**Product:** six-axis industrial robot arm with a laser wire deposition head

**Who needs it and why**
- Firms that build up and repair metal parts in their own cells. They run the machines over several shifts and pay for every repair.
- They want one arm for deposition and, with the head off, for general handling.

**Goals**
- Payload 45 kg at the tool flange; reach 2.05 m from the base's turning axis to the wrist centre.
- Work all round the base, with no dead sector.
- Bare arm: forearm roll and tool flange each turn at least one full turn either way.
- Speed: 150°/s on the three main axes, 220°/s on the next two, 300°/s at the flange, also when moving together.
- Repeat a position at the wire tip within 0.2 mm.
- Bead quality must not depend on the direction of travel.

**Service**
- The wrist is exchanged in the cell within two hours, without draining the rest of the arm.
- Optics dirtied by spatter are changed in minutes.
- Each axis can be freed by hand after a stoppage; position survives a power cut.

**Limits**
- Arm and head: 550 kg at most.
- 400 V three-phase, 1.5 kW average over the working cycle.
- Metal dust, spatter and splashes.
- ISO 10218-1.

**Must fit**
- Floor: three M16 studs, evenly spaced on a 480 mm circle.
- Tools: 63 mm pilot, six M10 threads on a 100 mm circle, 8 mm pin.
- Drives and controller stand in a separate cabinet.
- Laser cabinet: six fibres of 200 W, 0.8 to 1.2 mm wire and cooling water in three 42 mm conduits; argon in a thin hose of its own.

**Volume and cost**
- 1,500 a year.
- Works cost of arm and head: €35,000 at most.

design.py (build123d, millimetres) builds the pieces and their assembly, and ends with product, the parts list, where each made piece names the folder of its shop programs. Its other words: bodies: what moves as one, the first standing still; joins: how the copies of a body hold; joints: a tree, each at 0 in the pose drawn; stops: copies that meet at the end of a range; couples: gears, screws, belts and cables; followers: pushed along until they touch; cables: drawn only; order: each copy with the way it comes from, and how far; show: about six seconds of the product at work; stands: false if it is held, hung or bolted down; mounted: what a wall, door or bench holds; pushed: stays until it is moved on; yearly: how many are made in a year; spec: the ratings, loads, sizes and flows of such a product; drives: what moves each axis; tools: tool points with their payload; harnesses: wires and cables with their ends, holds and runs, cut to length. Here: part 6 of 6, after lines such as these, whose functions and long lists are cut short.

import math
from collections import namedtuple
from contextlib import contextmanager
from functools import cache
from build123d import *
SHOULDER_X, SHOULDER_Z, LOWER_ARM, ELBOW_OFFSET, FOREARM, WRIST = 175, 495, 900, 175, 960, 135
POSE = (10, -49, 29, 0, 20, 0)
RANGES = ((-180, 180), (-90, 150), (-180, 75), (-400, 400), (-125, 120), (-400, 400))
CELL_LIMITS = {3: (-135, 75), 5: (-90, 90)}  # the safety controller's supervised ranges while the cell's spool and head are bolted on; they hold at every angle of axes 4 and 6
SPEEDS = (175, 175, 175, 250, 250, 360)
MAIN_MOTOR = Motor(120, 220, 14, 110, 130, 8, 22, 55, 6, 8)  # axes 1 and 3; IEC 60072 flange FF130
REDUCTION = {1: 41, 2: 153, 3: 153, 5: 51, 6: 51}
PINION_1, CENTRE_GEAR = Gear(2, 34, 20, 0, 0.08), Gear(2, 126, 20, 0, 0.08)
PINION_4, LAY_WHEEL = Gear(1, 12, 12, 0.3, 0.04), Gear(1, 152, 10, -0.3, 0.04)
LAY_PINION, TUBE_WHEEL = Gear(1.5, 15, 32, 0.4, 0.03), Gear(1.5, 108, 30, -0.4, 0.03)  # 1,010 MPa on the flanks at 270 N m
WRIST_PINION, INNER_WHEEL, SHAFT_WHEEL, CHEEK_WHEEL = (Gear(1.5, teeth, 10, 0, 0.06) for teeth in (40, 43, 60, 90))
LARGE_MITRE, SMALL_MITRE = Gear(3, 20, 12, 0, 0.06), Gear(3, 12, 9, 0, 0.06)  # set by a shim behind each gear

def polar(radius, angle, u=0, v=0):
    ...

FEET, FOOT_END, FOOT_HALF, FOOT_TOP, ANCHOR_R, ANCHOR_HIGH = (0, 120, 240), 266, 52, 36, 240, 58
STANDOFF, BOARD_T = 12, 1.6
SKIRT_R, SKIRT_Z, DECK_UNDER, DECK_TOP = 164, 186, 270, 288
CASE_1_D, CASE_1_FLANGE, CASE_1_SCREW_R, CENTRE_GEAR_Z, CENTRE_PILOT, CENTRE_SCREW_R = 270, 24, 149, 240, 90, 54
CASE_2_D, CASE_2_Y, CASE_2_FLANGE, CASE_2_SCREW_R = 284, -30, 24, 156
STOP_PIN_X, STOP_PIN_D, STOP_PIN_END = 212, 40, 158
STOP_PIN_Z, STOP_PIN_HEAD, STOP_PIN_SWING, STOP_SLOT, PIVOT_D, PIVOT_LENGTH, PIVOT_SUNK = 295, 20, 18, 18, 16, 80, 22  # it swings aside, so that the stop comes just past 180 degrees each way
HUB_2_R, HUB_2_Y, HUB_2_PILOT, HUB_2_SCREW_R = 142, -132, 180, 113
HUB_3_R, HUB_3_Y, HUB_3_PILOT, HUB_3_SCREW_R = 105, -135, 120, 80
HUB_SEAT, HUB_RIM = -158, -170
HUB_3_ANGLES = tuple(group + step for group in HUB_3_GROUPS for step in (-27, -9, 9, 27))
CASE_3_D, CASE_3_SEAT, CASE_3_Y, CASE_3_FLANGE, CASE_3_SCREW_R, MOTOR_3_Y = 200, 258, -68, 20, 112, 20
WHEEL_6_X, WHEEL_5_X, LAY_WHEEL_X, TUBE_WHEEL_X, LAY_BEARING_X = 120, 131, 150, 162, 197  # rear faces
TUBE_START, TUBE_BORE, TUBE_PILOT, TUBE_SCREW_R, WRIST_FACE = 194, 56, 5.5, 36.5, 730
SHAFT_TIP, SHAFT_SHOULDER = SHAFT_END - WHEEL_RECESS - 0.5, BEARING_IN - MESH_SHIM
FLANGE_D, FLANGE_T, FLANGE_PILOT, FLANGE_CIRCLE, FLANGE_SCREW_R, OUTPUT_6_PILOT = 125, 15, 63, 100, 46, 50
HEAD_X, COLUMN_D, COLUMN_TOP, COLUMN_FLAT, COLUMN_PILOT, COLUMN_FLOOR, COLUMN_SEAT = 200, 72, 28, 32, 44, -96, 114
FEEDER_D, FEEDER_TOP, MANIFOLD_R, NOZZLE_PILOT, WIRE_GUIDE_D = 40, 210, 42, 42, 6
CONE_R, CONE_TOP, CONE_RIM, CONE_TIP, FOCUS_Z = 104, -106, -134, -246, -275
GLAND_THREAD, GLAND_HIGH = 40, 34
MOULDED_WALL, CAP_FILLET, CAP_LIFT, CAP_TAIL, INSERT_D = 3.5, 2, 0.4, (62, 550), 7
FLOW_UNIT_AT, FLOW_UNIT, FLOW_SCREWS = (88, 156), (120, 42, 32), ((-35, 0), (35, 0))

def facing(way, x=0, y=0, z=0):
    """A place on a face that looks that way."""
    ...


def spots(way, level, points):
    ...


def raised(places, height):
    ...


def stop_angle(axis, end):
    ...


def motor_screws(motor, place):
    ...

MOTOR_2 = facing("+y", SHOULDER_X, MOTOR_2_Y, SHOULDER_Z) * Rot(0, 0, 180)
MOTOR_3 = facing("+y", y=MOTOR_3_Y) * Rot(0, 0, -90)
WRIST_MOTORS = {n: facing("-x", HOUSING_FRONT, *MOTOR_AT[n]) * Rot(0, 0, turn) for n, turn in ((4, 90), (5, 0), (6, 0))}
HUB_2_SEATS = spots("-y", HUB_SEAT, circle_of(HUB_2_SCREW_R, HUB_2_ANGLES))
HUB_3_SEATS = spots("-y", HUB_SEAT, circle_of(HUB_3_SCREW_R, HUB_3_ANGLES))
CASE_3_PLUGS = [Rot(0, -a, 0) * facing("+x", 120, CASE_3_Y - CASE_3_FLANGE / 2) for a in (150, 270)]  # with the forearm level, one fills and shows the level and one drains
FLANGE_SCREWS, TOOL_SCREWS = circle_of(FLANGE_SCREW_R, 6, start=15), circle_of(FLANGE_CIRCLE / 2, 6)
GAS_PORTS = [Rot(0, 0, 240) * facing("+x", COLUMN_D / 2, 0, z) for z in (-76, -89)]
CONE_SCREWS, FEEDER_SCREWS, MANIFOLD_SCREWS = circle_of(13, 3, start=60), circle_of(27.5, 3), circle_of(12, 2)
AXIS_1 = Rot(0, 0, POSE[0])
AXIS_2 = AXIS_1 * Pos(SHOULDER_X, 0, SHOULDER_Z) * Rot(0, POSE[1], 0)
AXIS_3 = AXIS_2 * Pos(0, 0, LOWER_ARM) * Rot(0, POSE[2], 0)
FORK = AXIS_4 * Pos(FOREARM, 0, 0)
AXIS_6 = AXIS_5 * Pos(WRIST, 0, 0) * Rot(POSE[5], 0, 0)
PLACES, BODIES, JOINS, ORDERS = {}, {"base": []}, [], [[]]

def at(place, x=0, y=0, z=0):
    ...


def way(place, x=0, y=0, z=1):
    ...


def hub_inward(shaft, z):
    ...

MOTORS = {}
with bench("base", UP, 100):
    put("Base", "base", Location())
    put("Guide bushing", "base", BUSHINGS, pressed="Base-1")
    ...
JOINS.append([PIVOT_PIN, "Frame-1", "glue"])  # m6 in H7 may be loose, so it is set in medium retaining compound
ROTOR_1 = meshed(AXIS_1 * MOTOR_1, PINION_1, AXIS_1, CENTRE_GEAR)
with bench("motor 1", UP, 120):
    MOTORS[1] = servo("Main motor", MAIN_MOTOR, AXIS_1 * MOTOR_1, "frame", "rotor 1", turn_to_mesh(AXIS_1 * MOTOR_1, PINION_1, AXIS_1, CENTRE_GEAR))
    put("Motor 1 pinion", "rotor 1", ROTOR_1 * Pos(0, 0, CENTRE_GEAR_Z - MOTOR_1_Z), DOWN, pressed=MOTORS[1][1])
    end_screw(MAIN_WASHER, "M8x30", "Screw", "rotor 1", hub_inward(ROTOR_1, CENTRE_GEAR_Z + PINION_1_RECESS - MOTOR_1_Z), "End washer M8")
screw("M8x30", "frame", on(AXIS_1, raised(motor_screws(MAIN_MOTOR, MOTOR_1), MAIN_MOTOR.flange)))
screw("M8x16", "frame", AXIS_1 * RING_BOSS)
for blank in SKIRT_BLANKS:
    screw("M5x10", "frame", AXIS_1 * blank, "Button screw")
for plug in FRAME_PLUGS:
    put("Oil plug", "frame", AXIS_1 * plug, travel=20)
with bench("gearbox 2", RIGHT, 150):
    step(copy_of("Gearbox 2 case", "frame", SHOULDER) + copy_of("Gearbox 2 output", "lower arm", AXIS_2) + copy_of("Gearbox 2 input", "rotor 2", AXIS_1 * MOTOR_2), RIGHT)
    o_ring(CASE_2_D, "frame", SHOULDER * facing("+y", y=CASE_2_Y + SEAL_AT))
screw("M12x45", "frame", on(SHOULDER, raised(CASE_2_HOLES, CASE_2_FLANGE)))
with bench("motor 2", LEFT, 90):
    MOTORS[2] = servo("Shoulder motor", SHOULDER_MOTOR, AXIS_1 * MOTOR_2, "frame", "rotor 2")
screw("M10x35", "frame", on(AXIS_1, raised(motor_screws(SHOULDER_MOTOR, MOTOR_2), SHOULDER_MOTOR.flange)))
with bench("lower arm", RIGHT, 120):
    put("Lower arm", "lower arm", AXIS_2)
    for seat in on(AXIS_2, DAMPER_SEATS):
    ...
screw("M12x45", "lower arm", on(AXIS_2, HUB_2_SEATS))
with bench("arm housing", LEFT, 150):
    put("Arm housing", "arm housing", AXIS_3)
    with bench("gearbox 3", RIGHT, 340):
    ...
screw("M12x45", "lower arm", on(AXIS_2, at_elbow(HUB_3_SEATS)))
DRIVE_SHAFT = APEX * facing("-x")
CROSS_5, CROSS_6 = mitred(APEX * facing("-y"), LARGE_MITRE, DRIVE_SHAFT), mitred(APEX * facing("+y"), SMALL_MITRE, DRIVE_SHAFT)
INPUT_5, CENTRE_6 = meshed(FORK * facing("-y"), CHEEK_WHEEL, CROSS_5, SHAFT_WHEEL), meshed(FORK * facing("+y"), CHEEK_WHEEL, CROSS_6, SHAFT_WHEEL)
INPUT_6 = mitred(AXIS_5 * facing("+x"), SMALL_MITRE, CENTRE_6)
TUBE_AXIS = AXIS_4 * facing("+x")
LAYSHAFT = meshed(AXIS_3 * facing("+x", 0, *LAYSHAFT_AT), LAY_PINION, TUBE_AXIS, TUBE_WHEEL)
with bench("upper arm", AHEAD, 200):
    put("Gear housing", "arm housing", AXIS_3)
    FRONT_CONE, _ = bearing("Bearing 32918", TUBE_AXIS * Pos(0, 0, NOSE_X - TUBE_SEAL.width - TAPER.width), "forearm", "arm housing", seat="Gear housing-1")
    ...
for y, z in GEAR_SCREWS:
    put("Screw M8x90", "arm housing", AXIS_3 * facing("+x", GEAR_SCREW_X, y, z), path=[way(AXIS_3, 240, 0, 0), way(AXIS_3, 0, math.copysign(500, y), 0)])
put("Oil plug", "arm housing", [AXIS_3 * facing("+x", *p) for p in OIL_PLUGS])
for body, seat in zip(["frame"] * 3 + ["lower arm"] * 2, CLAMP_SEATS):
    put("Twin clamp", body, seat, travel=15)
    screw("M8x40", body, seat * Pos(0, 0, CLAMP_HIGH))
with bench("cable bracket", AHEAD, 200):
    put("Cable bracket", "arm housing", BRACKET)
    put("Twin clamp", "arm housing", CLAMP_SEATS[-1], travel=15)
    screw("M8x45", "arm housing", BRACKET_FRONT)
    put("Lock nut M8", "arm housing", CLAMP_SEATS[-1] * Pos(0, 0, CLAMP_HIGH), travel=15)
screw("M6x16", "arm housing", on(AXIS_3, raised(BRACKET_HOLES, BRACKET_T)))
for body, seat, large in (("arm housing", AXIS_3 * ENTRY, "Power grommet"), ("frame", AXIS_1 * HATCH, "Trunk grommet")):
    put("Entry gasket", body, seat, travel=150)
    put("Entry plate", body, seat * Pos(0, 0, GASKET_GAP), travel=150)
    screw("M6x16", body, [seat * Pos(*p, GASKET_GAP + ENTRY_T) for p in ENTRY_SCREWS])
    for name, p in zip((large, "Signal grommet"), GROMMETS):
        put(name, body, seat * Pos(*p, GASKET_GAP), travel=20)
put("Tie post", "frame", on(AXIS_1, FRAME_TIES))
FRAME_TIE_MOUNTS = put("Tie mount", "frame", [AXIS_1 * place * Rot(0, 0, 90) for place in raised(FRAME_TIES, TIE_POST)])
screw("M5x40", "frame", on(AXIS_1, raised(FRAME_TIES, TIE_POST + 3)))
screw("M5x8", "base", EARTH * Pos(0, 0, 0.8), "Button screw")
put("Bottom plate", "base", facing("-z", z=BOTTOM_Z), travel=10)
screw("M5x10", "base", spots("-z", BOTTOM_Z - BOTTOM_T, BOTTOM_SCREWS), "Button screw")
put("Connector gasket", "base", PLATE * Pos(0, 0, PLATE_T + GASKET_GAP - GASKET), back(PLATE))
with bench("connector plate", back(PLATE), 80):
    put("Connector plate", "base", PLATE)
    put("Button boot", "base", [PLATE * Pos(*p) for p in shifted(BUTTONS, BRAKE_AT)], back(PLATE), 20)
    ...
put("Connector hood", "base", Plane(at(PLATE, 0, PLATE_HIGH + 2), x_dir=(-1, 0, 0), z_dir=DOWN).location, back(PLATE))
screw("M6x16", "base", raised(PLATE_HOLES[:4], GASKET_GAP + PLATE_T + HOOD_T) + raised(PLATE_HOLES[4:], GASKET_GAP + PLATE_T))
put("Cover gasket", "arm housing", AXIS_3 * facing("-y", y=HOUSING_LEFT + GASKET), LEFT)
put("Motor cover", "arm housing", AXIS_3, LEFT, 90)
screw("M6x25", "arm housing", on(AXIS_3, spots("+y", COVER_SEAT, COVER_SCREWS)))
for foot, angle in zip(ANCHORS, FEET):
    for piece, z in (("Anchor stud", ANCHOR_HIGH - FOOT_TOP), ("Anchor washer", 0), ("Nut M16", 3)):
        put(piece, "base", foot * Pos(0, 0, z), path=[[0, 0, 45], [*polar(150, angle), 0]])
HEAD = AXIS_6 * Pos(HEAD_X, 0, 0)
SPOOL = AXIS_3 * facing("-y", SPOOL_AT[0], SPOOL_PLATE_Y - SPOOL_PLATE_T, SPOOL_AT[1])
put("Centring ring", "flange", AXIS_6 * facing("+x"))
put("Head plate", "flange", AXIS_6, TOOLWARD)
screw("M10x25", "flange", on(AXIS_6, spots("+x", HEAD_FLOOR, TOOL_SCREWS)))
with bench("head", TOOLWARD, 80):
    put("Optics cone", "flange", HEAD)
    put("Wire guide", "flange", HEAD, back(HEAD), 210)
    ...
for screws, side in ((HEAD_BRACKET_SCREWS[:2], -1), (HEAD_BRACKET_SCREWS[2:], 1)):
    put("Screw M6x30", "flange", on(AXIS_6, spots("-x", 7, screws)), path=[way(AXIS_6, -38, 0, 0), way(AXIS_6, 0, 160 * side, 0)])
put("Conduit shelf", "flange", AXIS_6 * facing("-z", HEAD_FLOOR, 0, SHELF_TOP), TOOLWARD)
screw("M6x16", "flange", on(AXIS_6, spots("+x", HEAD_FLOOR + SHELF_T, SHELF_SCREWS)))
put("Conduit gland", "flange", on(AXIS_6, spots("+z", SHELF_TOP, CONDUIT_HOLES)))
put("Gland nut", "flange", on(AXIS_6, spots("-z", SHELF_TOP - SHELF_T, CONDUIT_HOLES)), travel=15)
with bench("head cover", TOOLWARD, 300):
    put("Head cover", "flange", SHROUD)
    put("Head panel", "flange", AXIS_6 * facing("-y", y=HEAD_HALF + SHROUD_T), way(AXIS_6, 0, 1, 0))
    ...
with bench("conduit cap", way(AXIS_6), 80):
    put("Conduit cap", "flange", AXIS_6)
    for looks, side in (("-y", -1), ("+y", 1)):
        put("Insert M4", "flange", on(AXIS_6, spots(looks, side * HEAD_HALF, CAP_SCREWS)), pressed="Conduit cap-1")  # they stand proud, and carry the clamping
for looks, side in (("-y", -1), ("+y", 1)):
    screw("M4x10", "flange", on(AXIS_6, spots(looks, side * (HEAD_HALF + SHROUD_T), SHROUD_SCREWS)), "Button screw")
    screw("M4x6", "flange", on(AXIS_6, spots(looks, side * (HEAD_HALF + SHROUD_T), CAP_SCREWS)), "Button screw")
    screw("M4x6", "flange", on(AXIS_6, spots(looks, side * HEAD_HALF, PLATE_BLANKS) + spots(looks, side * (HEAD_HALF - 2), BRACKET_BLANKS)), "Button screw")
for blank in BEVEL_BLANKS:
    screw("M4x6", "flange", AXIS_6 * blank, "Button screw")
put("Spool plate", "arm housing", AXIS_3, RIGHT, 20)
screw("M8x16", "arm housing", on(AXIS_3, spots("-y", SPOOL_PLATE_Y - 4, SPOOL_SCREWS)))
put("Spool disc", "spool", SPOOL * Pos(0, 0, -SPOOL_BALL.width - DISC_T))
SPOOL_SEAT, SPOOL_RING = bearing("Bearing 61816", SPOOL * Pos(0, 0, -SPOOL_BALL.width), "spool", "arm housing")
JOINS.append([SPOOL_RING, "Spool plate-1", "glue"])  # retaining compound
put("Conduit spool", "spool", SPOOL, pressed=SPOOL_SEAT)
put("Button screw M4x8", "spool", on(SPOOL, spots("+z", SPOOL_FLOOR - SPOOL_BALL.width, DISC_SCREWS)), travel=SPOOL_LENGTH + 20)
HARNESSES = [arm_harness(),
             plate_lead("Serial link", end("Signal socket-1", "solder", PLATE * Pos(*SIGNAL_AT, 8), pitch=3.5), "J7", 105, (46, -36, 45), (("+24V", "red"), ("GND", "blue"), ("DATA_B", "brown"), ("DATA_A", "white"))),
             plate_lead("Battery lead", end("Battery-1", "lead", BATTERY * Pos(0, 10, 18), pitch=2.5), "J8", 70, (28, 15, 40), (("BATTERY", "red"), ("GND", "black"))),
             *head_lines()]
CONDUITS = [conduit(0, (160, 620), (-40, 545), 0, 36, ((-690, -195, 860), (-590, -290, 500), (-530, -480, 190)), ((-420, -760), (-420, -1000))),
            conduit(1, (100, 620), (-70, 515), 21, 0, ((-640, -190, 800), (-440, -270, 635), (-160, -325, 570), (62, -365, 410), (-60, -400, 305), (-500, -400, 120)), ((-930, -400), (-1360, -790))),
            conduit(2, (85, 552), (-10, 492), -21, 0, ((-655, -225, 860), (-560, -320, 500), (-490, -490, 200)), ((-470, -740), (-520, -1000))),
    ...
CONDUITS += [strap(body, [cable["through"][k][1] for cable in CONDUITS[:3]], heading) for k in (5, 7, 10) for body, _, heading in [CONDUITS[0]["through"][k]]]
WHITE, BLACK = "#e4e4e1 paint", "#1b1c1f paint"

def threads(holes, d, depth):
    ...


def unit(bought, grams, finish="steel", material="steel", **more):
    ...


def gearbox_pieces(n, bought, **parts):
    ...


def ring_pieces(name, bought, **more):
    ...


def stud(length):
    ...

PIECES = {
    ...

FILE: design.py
    **gearbox_pieces(2, "two-stage cycloidal reducer with angular contact main bearings, 3700 N m", case=(17000, []), output=(29000, threads(raised(HUB_2_SEATS, HUB_SEAT - HUB_2_Y), 12, 25)), input=(1500, [])),
    **gearbox_pieces(3, "two-stage cycloidal reducer with main bearings, motor flange and oil ports, 3100 N m peak, 1250 rated", case=(10000, threads(motor_screws(MAIN_MOTOR, MOTOR_3), 8, 19) + threads(CASE_3_PLUGS, 12, 12)),
                     output=(11500, threads(raised(HUB_3_SEATS, HUB_SEAT - HUB_3_Y), 12, 25)), input=(800, [])),
    # Gearbox 5 has the discs and pin ring of the 245 N m catalogue size; that unit's spur stage is the cheek wheels here, and its second main bearing lies in the left cheek.
    **gearbox_pieces(5, "single-stage cycloidal reducer with one main bearing and through-bolted output, 245 N m, 612 peak", case=(900, []), output=(1900, []), input=(250, threads([Pos(0, 0, SHAFT_TIP)], 6, 12))),
    **gearbox_pieces(6, "high-torque strain wave reducer size 32 with cross roller bearing and seal, 140 N m continuous, 281 peak", case=(1400, []),
                     output=(950, threads(spots("+x", WRIST - FLANGE_T, FLANGE_SCREWS), 6, 10)), input=(280, [])),
    **ring_pieces("Bearing 32918", "tapered roller bearing 32918, 90x125x23", grams=430, material="bearing steel 100Cr6"),
    **ring_pieces("Bearing 3205", "double row angular contact ball bearing 3205, 25x52x20.6", grams=90, material="bearing steel 100Cr6"),
    **ring_pieces("Bearing 61816", "sealed ball bearing 61816, 80x100x10", grams=75, material="bearing steel 100Cr6"),
    **ring_pieces("Bearing 30202", "tapered roller bearing 30202, 15x35x11.75", grams=24, material="bearing steel 100Cr6"),
    **ring_pieces("Bearing 63801", "ball bearing 63801 C3, 12x21x7", grams=4, material="bearing steel 100Cr6"),  # wide clearance, as both rings are tight
    **ring_pieces("Bearing 6001", "BEARING 6001"),
    **ring_pieces("Bearing 61906", "ball bearing 61906, 30x47x9", grams=24, material="bearing steel 100Cr6"),
    "Needle bearing": unit("drawn cup needle bearing HK1612, 16x22x12", 12),
    "Dowel 16x80": unit("hardened dowel pin with draw thread ISO 8735 16x80", 120),
    "Retaining ring 47": unit("snap ring for bores BR47, 47x1.5", 3.7, "blackened steel", "spring steel", flexible=True),
    "Retaining ring 30": unit("snap ring for shafts WR30, 30x1.5", 2.5, "blackened steel", "spring steel", flexible=True),
    "Retaining ring 28": unit("circlip for bores DIN 472 28x1.2", 1.8, "blackened steel", "spring steel", flexible=True),
    "Retaining ring 12": unit("circlip for shafts DIN 471 12x1", 0.5, "blackened steel", "spring steel", flexible=True),
    "Sealing cap": unit("rubber-covered gearbox end cap 22x4", 3, "black rubber", "rubber NBR"),
    "Tie post": unit("spacer sleeve 5.3x16x30", 14, "aluminium", "aluminium"),
    "Mesh shim": unit("shim 25x32, chosen from 0.3 to 0.7", 1),
    "Small mesh shim": unit("shim 12x14.5, chosen from 0.3 to 0.7", 0.2),
    "Layshaft shim": unit("shim 28x34.8, chosen from 0.3 to 0.7", 1),
    "End washer M8": unit("shaft end washer 8.4x30x3", 15),
    "End washer M6": unit("shaft end washer 6.4x32x2.5", 15),
    "End washer M4": unit("shaft end washer 4.3x25x2", 7),
    "Outer shaft seal": unit("rotary shaft seal DIN 3760 35x47x7", 12, "black rubber", "rubber FKM"),
    "Inner shaft seal": unit("rotary shaft seal for needle bearings 16x22x3", 1, "black rubber", "rubber FKM"),
    "Preload shim": unit("ground shim 90x100, chosen from 0.9 to 2.1 in steps of 0.02", 17),  # the bearings' widths and their seats leave a gap of 1.0 to 2.0; the shim is 0.04 thicker than that
    "Damper sleeve": unit("spacer sleeve 8.4x11x4", 1.2, "zinc steel"),
    "Spacer ring": unit("ground spacer ring 12x17x5", 4.4),
    "Guide seal": unit("rotary shaft seal DIN 3760 75x95x10", 40, "black rubber", "rubber FKM"),
    "Tube seal": unit("rotary shaft seal DIN 3760 110x130x12", 65, "black rubber", "rubber FKM"),
    "Trunnion seal": unit("rotary shaft seal DIN 3760 85x110x8", 40, "black rubber", "rubber FKM"),
    "Key": unit("parallel key DIN 6885 A 4x4x10", 1.2),
    "Layshaft key": unit("parallel key DIN 6885 A 6x6x20", 5.3),
    "Oil plug": unit("sealing screw plug M12 with hexagon socket and bonded seal", 12, "zinc steel", threads=stud(9)),
    "Drain coupling": unit("oil quick coupling M12 with dust cap", 70, "black plastic", threads=stud(11)),
    "Anchor stud": {"bought": f"ROD M16x{ANCHOR_HIGH}"},  # class 8.8, and 125 longer: the rest is bonded into the floor
    "Nut M16": {"bought": "ISO4032 M16"},
    "Anchor washer": {"bought": "ISO7089 M16"},
    "Lock nut M8": {"bought": "ISO7040 M8"},
    "Insert M4": unit(f"knurled heat-set insert M4, {INSERT_D} x 5", 1.1, "brass", "brass", threads=threads([Location()], 4, 5)),
    "Button boot": unit("snap-in sealing boot for a push button, 11 mm hole", 1, "black rubber", "silicone rubber"),
    "Brake button": unit("momentary push button switch for boards, 12 x 12, 1 A 30 V DC", 2, "black plastic", "PA6"),
    "Standoff": {"bought": f"STANDOFF M3x{STANDOFF}"},
    "Twin clamp": unit("twin cable clamp DIN 3015-3 with cover plate", 45, "#e4e4e1 plastic", "PA6"),
    "Tie mount": unit("screw-on cable tie mount 22x16", 3, "black plastic", "PA6"),
    "Tie pad": unit("screw-on conduit strap mount 56x56", 32, "black plastic", "PA6"),
    "Power grommet": unit("split cable grommet for a 28 mm hole, 16 mm cable", 5, "black rubber", "rubber NBR"),
    "Trunk grommet": unit("split cable grommet for a 28 mm hole, 21 mm cable", 5, "black rubber", "rubber NBR"),
    "Signal grommet": unit("split cable grommet for a 28 mm hole, 13.5 mm cable", 5, "black rubber", "rubber NBR"),
    "Power socket": unit("heavy-duty panel socket with gasket, size 16B, modular, 500 V, 3 pins of 40 A, 29 of 16 A and PE", 200, "grey paint", "aluminium"),
    "Signal socket": unit("M23 panel socket with gasket, 8 pins", 45, "nickel", "brass"),
    "Battery": unit("lithium battery pack 3.6 V 2.6 Ah with protection, in a screw-on holder", 30, "blue plastic", "ABS"),
    "Collimator": unit("water-cooled fibre collimator 976 nm 200 W with three-screw beam alignment", 90, "aluminium", "aluminium"),
    "Window drawer": unit("protective optic cartridge with two coated windows", 290, "copper", "copper"),
    "Cover glass": unit("protective optic cartridge with two coated windows", 0.7, "clear", "glass"),
    "Conduit gland": unit("strain-relief fitting M40x1.5 for 42 mm conduit", 35, "black plastic", "PA6", threads=[{"male": True, "d": GLAND_THREAD, "pitch": 1.5, "from": [0, 0, 0], "to": [0, 0, -13]}]),
    "Gland nut": unit("gland lock nut M40x1.5", 28, "nickel", "brass", threads=[{"male": False, "d": GLAND_THREAD, "pitch": 1.5, "from": [0, 0, 0], "to": [0, 0, 6]}]),
    "Wire guide": unit("copper wire guide tube 6 x 1.6", 42, "copper", "copper"),
    "Wire feeder": unit("inline wire feeder for 0.8 to 1.2 mm wire", 950, BLACK, "aluminium", threads=threads(spots("+z", FEEDER_TOP, MANIFOLD_SCREWS), 4, 10)),
    "Manifold": unit("bulkhead coupler ring for six fibres and four hoses", 250, "aluminium", "aluminium"),
    "Flow unit": unit("gas flow meter and valve with an inlet and two push-in outlets", 320, "aluminium", "aluminium", threads=threads(spots("-z", 0, FLOW_SCREWS), 4, 10)),
}


def hinge(name, carrier, moves, place, **more):
    return {"name": name, "type": "hinge", "on": carrier, "moves": moves, "at": at(place), "axis": way(place), **more}


def geared(follows, drive, follower, driver, gear, mate):
    return {"follows": follows, "drive": drive, "ratio": -mate.teeth / gear.teeth, "between": [follower, driver]}


def reduced(follows, n, output="output"):
    return {"follows": follows, "drive": f"axis {n}", "ratio": REDUCTION[n], "between": [f"Gearbox {n} input-1", f"Gearbox {n} {output}-1"], "unit": True}


def nozzle_at(x, y, z, yaw):
    cx, cy = polar(-WRIST - HEAD_X, yaw, x, y)
    out, up, fore = math.hypot(cx, cy) - SHOULDER_X, z - FOCUS_Z - SHOULDER_Z, math.hypot(FOREARM, ELBOW_OFFSET)
    span = math.hypot(out, up)
    q1 = math.degrees(math.atan2(cy, cx))
    q2 = math.degrees(math.atan2(out, up) - math.acos((span ** 2 + LOWER_ARM ** 2 - fore ** 2) / (2 * span * LOWER_ARM)))
    q3 = 90 + math.degrees(math.atan2(ELBOW_OFFSET, FOREARM) - math.acos((LOWER_ARM ** 2 + fore ** 2 - span ** 2) / (2 * LOWER_ARM * fore)))
    wrist = (Rot(0, 0, q1) * Rot(0, q2 + q3, 0)).inverse() * Rot(0, 0, yaw)
    (xx, xy, xz), yx, zx = way(wrist, 1, 0, 0), way(wrist, 0, 1, 0)[0], way(wrist)[0]
    bow = -math.copysign(1, xz)
    angles = (q1, q2, q3, *map(math.degrees, (math.atan2(bow * xy, -bow * xz), bow * math.acos(xx), math.atan2(bow * yx, bow * zx))))
    return {f"axis {k + 1}": round(q - POSE[k], 1) for k, q in enumerate(angles)}


LINKS = ("base", "frame", "lower arm", "arm housing", "forearm", "tilt body", "flange")
AXES = (Pos(0, 0, SKIRT_Z), AXIS_2 * facing("+y", y=CASE_2_Y), AXIS_3 * facing("+y", y=CASE_3_Y), TUBE_AXIS * Pos(0, 0, TUBE_START), FORK * facing("+y"), AXIS_6 * facing("+x", -FLANGE_T))
SHAFTS = (("centre gear", "frame", Pos(0, 0, CENTRE_GEAR_Z)), ("rotor 1", "frame", ROTOR_1), ("rotor 2", "frame", AXIS_1 * MOTOR_2), ("rotor 3", "arm housing", AXIS_3 * MOTOR_3),
          ("layshaft", "arm housing", hub_inward(LAYSHAFT, LAY_WHEEL_X)), *((f"rotor {n}", "arm housing", AXIS_3 * place) for n, place in WRIST_MOTORS.items()),
          ("shaft 5", "forearm", DRIVE_SHAFT), ("shaft 6", "forearm", DRIVE_SHAFT), ("cross shaft 5", "forearm", CROSS_5), ("cross shaft 6", "forearm", CROSS_6),
          ("input 5", "forearm", INPUT_5), ("centre shaft 6", "tilt body", CENTRE_6), ("input 6", "tilt body", INPUT_6), ("spool", "arm housing", SPOOL))
TORQUES = ((1100, 3000), (3200, 6500), (1200, 3000), (270, 600), (245, 600), (110, 250))  # N m rated and peak: within motor times ratio, less losses, and the reducer's limit

product = {
    "name": "Six-axis industrial robot arm, 45 kg at 2.05 m, with a laser wire deposition head",
    "yearly": 1500,
    "pieces": PIECES,
    "bodies": BODIES,
    "joins": JOINS,
    # The ranges are the robot's own, between its stops; a cell narrows them to suit what it bolts on, this one to CELL_LIMITS.
    "joints": [*(hinge(f"axis {k + 1}", LINKS[k], LINKS[k + 1], place, range=[end - POSE[k] for end in RANGES[k]]) for k, place in enumerate(AXES)),
               *(hinge(name, carrier, name, place) for name, carrier, place in SHAFTS),
               hinge("stop pin", "frame", "stop pin", AXIS_1 * facing("+x", STOP_PIN_X, 0, STOP_PIN_Z), range=[-STOP_PIN_SWING, STOP_PIN_SWING])],
    "stops": [{"joint": f"axis {n}", "at": stop_angle(n, end) - POSE[n - 1], "between": [f"Damper-{2 * n - 3 + end}", lugs]}
              for n, lugs in ((2, "Frame-1"), (3, "Arm housing-1")) for end in (0, 1)],
    "followers": [{"joint": "stop pin", "between": ["Stop pin-1", "Base-1"], "pushed": True}],  # its weight swings it back
    "couples": [reduced("centre gear", 1, "hub"), geared("rotor 1", "centre gear", "Motor 1 pinion-1", "Centre gear-1", PINION_1, CENTRE_GEAR),
                reduced("rotor 2", 2), reduced("rotor 3", 3),
                {**geared("layshaft", "axis 4", "Layshaft-1", "Tube wheel-1", LAY_PINION, TUBE_WHEEL), "ratio": TUBE_WHEEL.teeth / LAY_PINION.teeth},
                geared("rotor 4", "layshaft", "Motor 4 pinion-1", "Lay wheel-1", PINION_4, LAY_WHEEL),
                reduced("input 5", 5), geared("cross shaft 5", "input 5", "Shaft wheel-2", "Cheek wheel-1", SHAFT_WHEEL, CHEEK_WHEEL),
                geared("shaft 5", "cross shaft 5", "Large mitre gear-2", "Large mitre gear-1", LARGE_MITRE, LARGE_MITRE),
                geared("rotor 5", "shaft 5", "Wrist pinion-1", "Shaft wheel-1", WRIST_PINION, SHAFT_WHEEL),
                reduced("input 6", 6), geared("centre shaft 6", "input 6", "Small mitre gear-3", "Small mitre gear-2", SMALL_MITRE, SMALL_MITRE),
                geared("cross shaft 6", "centre shaft 6", "Shaft wheel-3", "Cheek wheel-2", SHAFT_WHEEL, CHEEK_WHEEL),
                geared("shaft 6", "cross shaft 6", "Small mitre gear-4", "Small mitre gear-1", SMALL_MITRE, SMALL_MITRE),
                geared("rotor 6", "shaft 6", "Wrist pinion-2", "Inner shaft wheel-1", WRIST_PINION, INNER_WHEEL)],
    "drives": [{"joint": f"axis {n}", "by": list(MOTORS[n]), "rated": rated, "peak": peak, "speed": SPEEDS[n - 1], "brake": True, **({"with": f"axis {n - 1}"} if n > 4 else {})}
               for n, (rated, peak) in enumerate(TORQUES, 1)],
    "tools": [{"on": "Tool flange-1", "at": at(AXIS_6), "payload_kg": 45}],
    "harnesses": HARNESSES,
    "cables": CONDUITS,
    "order": ORDERS[0],
    "show": [{"move": nozzle_at(1350, 0, 950, 0), "seconds": 1.2},
             *({"move": nozzle_at(*polar(150, a, 1500), 950, 0), "seconds": 0.3, "steady": True} for a in range(135, -181, -45)),
             {"move": nozzle_at(0, 1400, 1250, 60), "seconds": 1}, {"move": nozzle_at(0, -1400, 1250, -60), "seconds": 1.4},
             {"move": {f"axis {n}": 0 for n in range(1, 7)}, "seconds": 1}],
    "stands": False,
    "mounted": ["Base-1", "Anchor stud-1", "Anchor stud-2", "Anchor stud-3"],
    "spec": {"grams": 445000 + 15500, "watts": 1500, "volts": 400,  # arm and head
             "supervised_ranges": {f"axis {n}": [end - POSE[n - 1] for end in ends] for n, ends in CELL_LIMITS.items()},
             "flows": [{"of": "argon", "bar": 0.1, "in": at(HEAD * GAS_PORTS[0], z=-3), "out": at(HEAD, 7, 0, CONE_TIP - 20), "bore": 2}]},
}
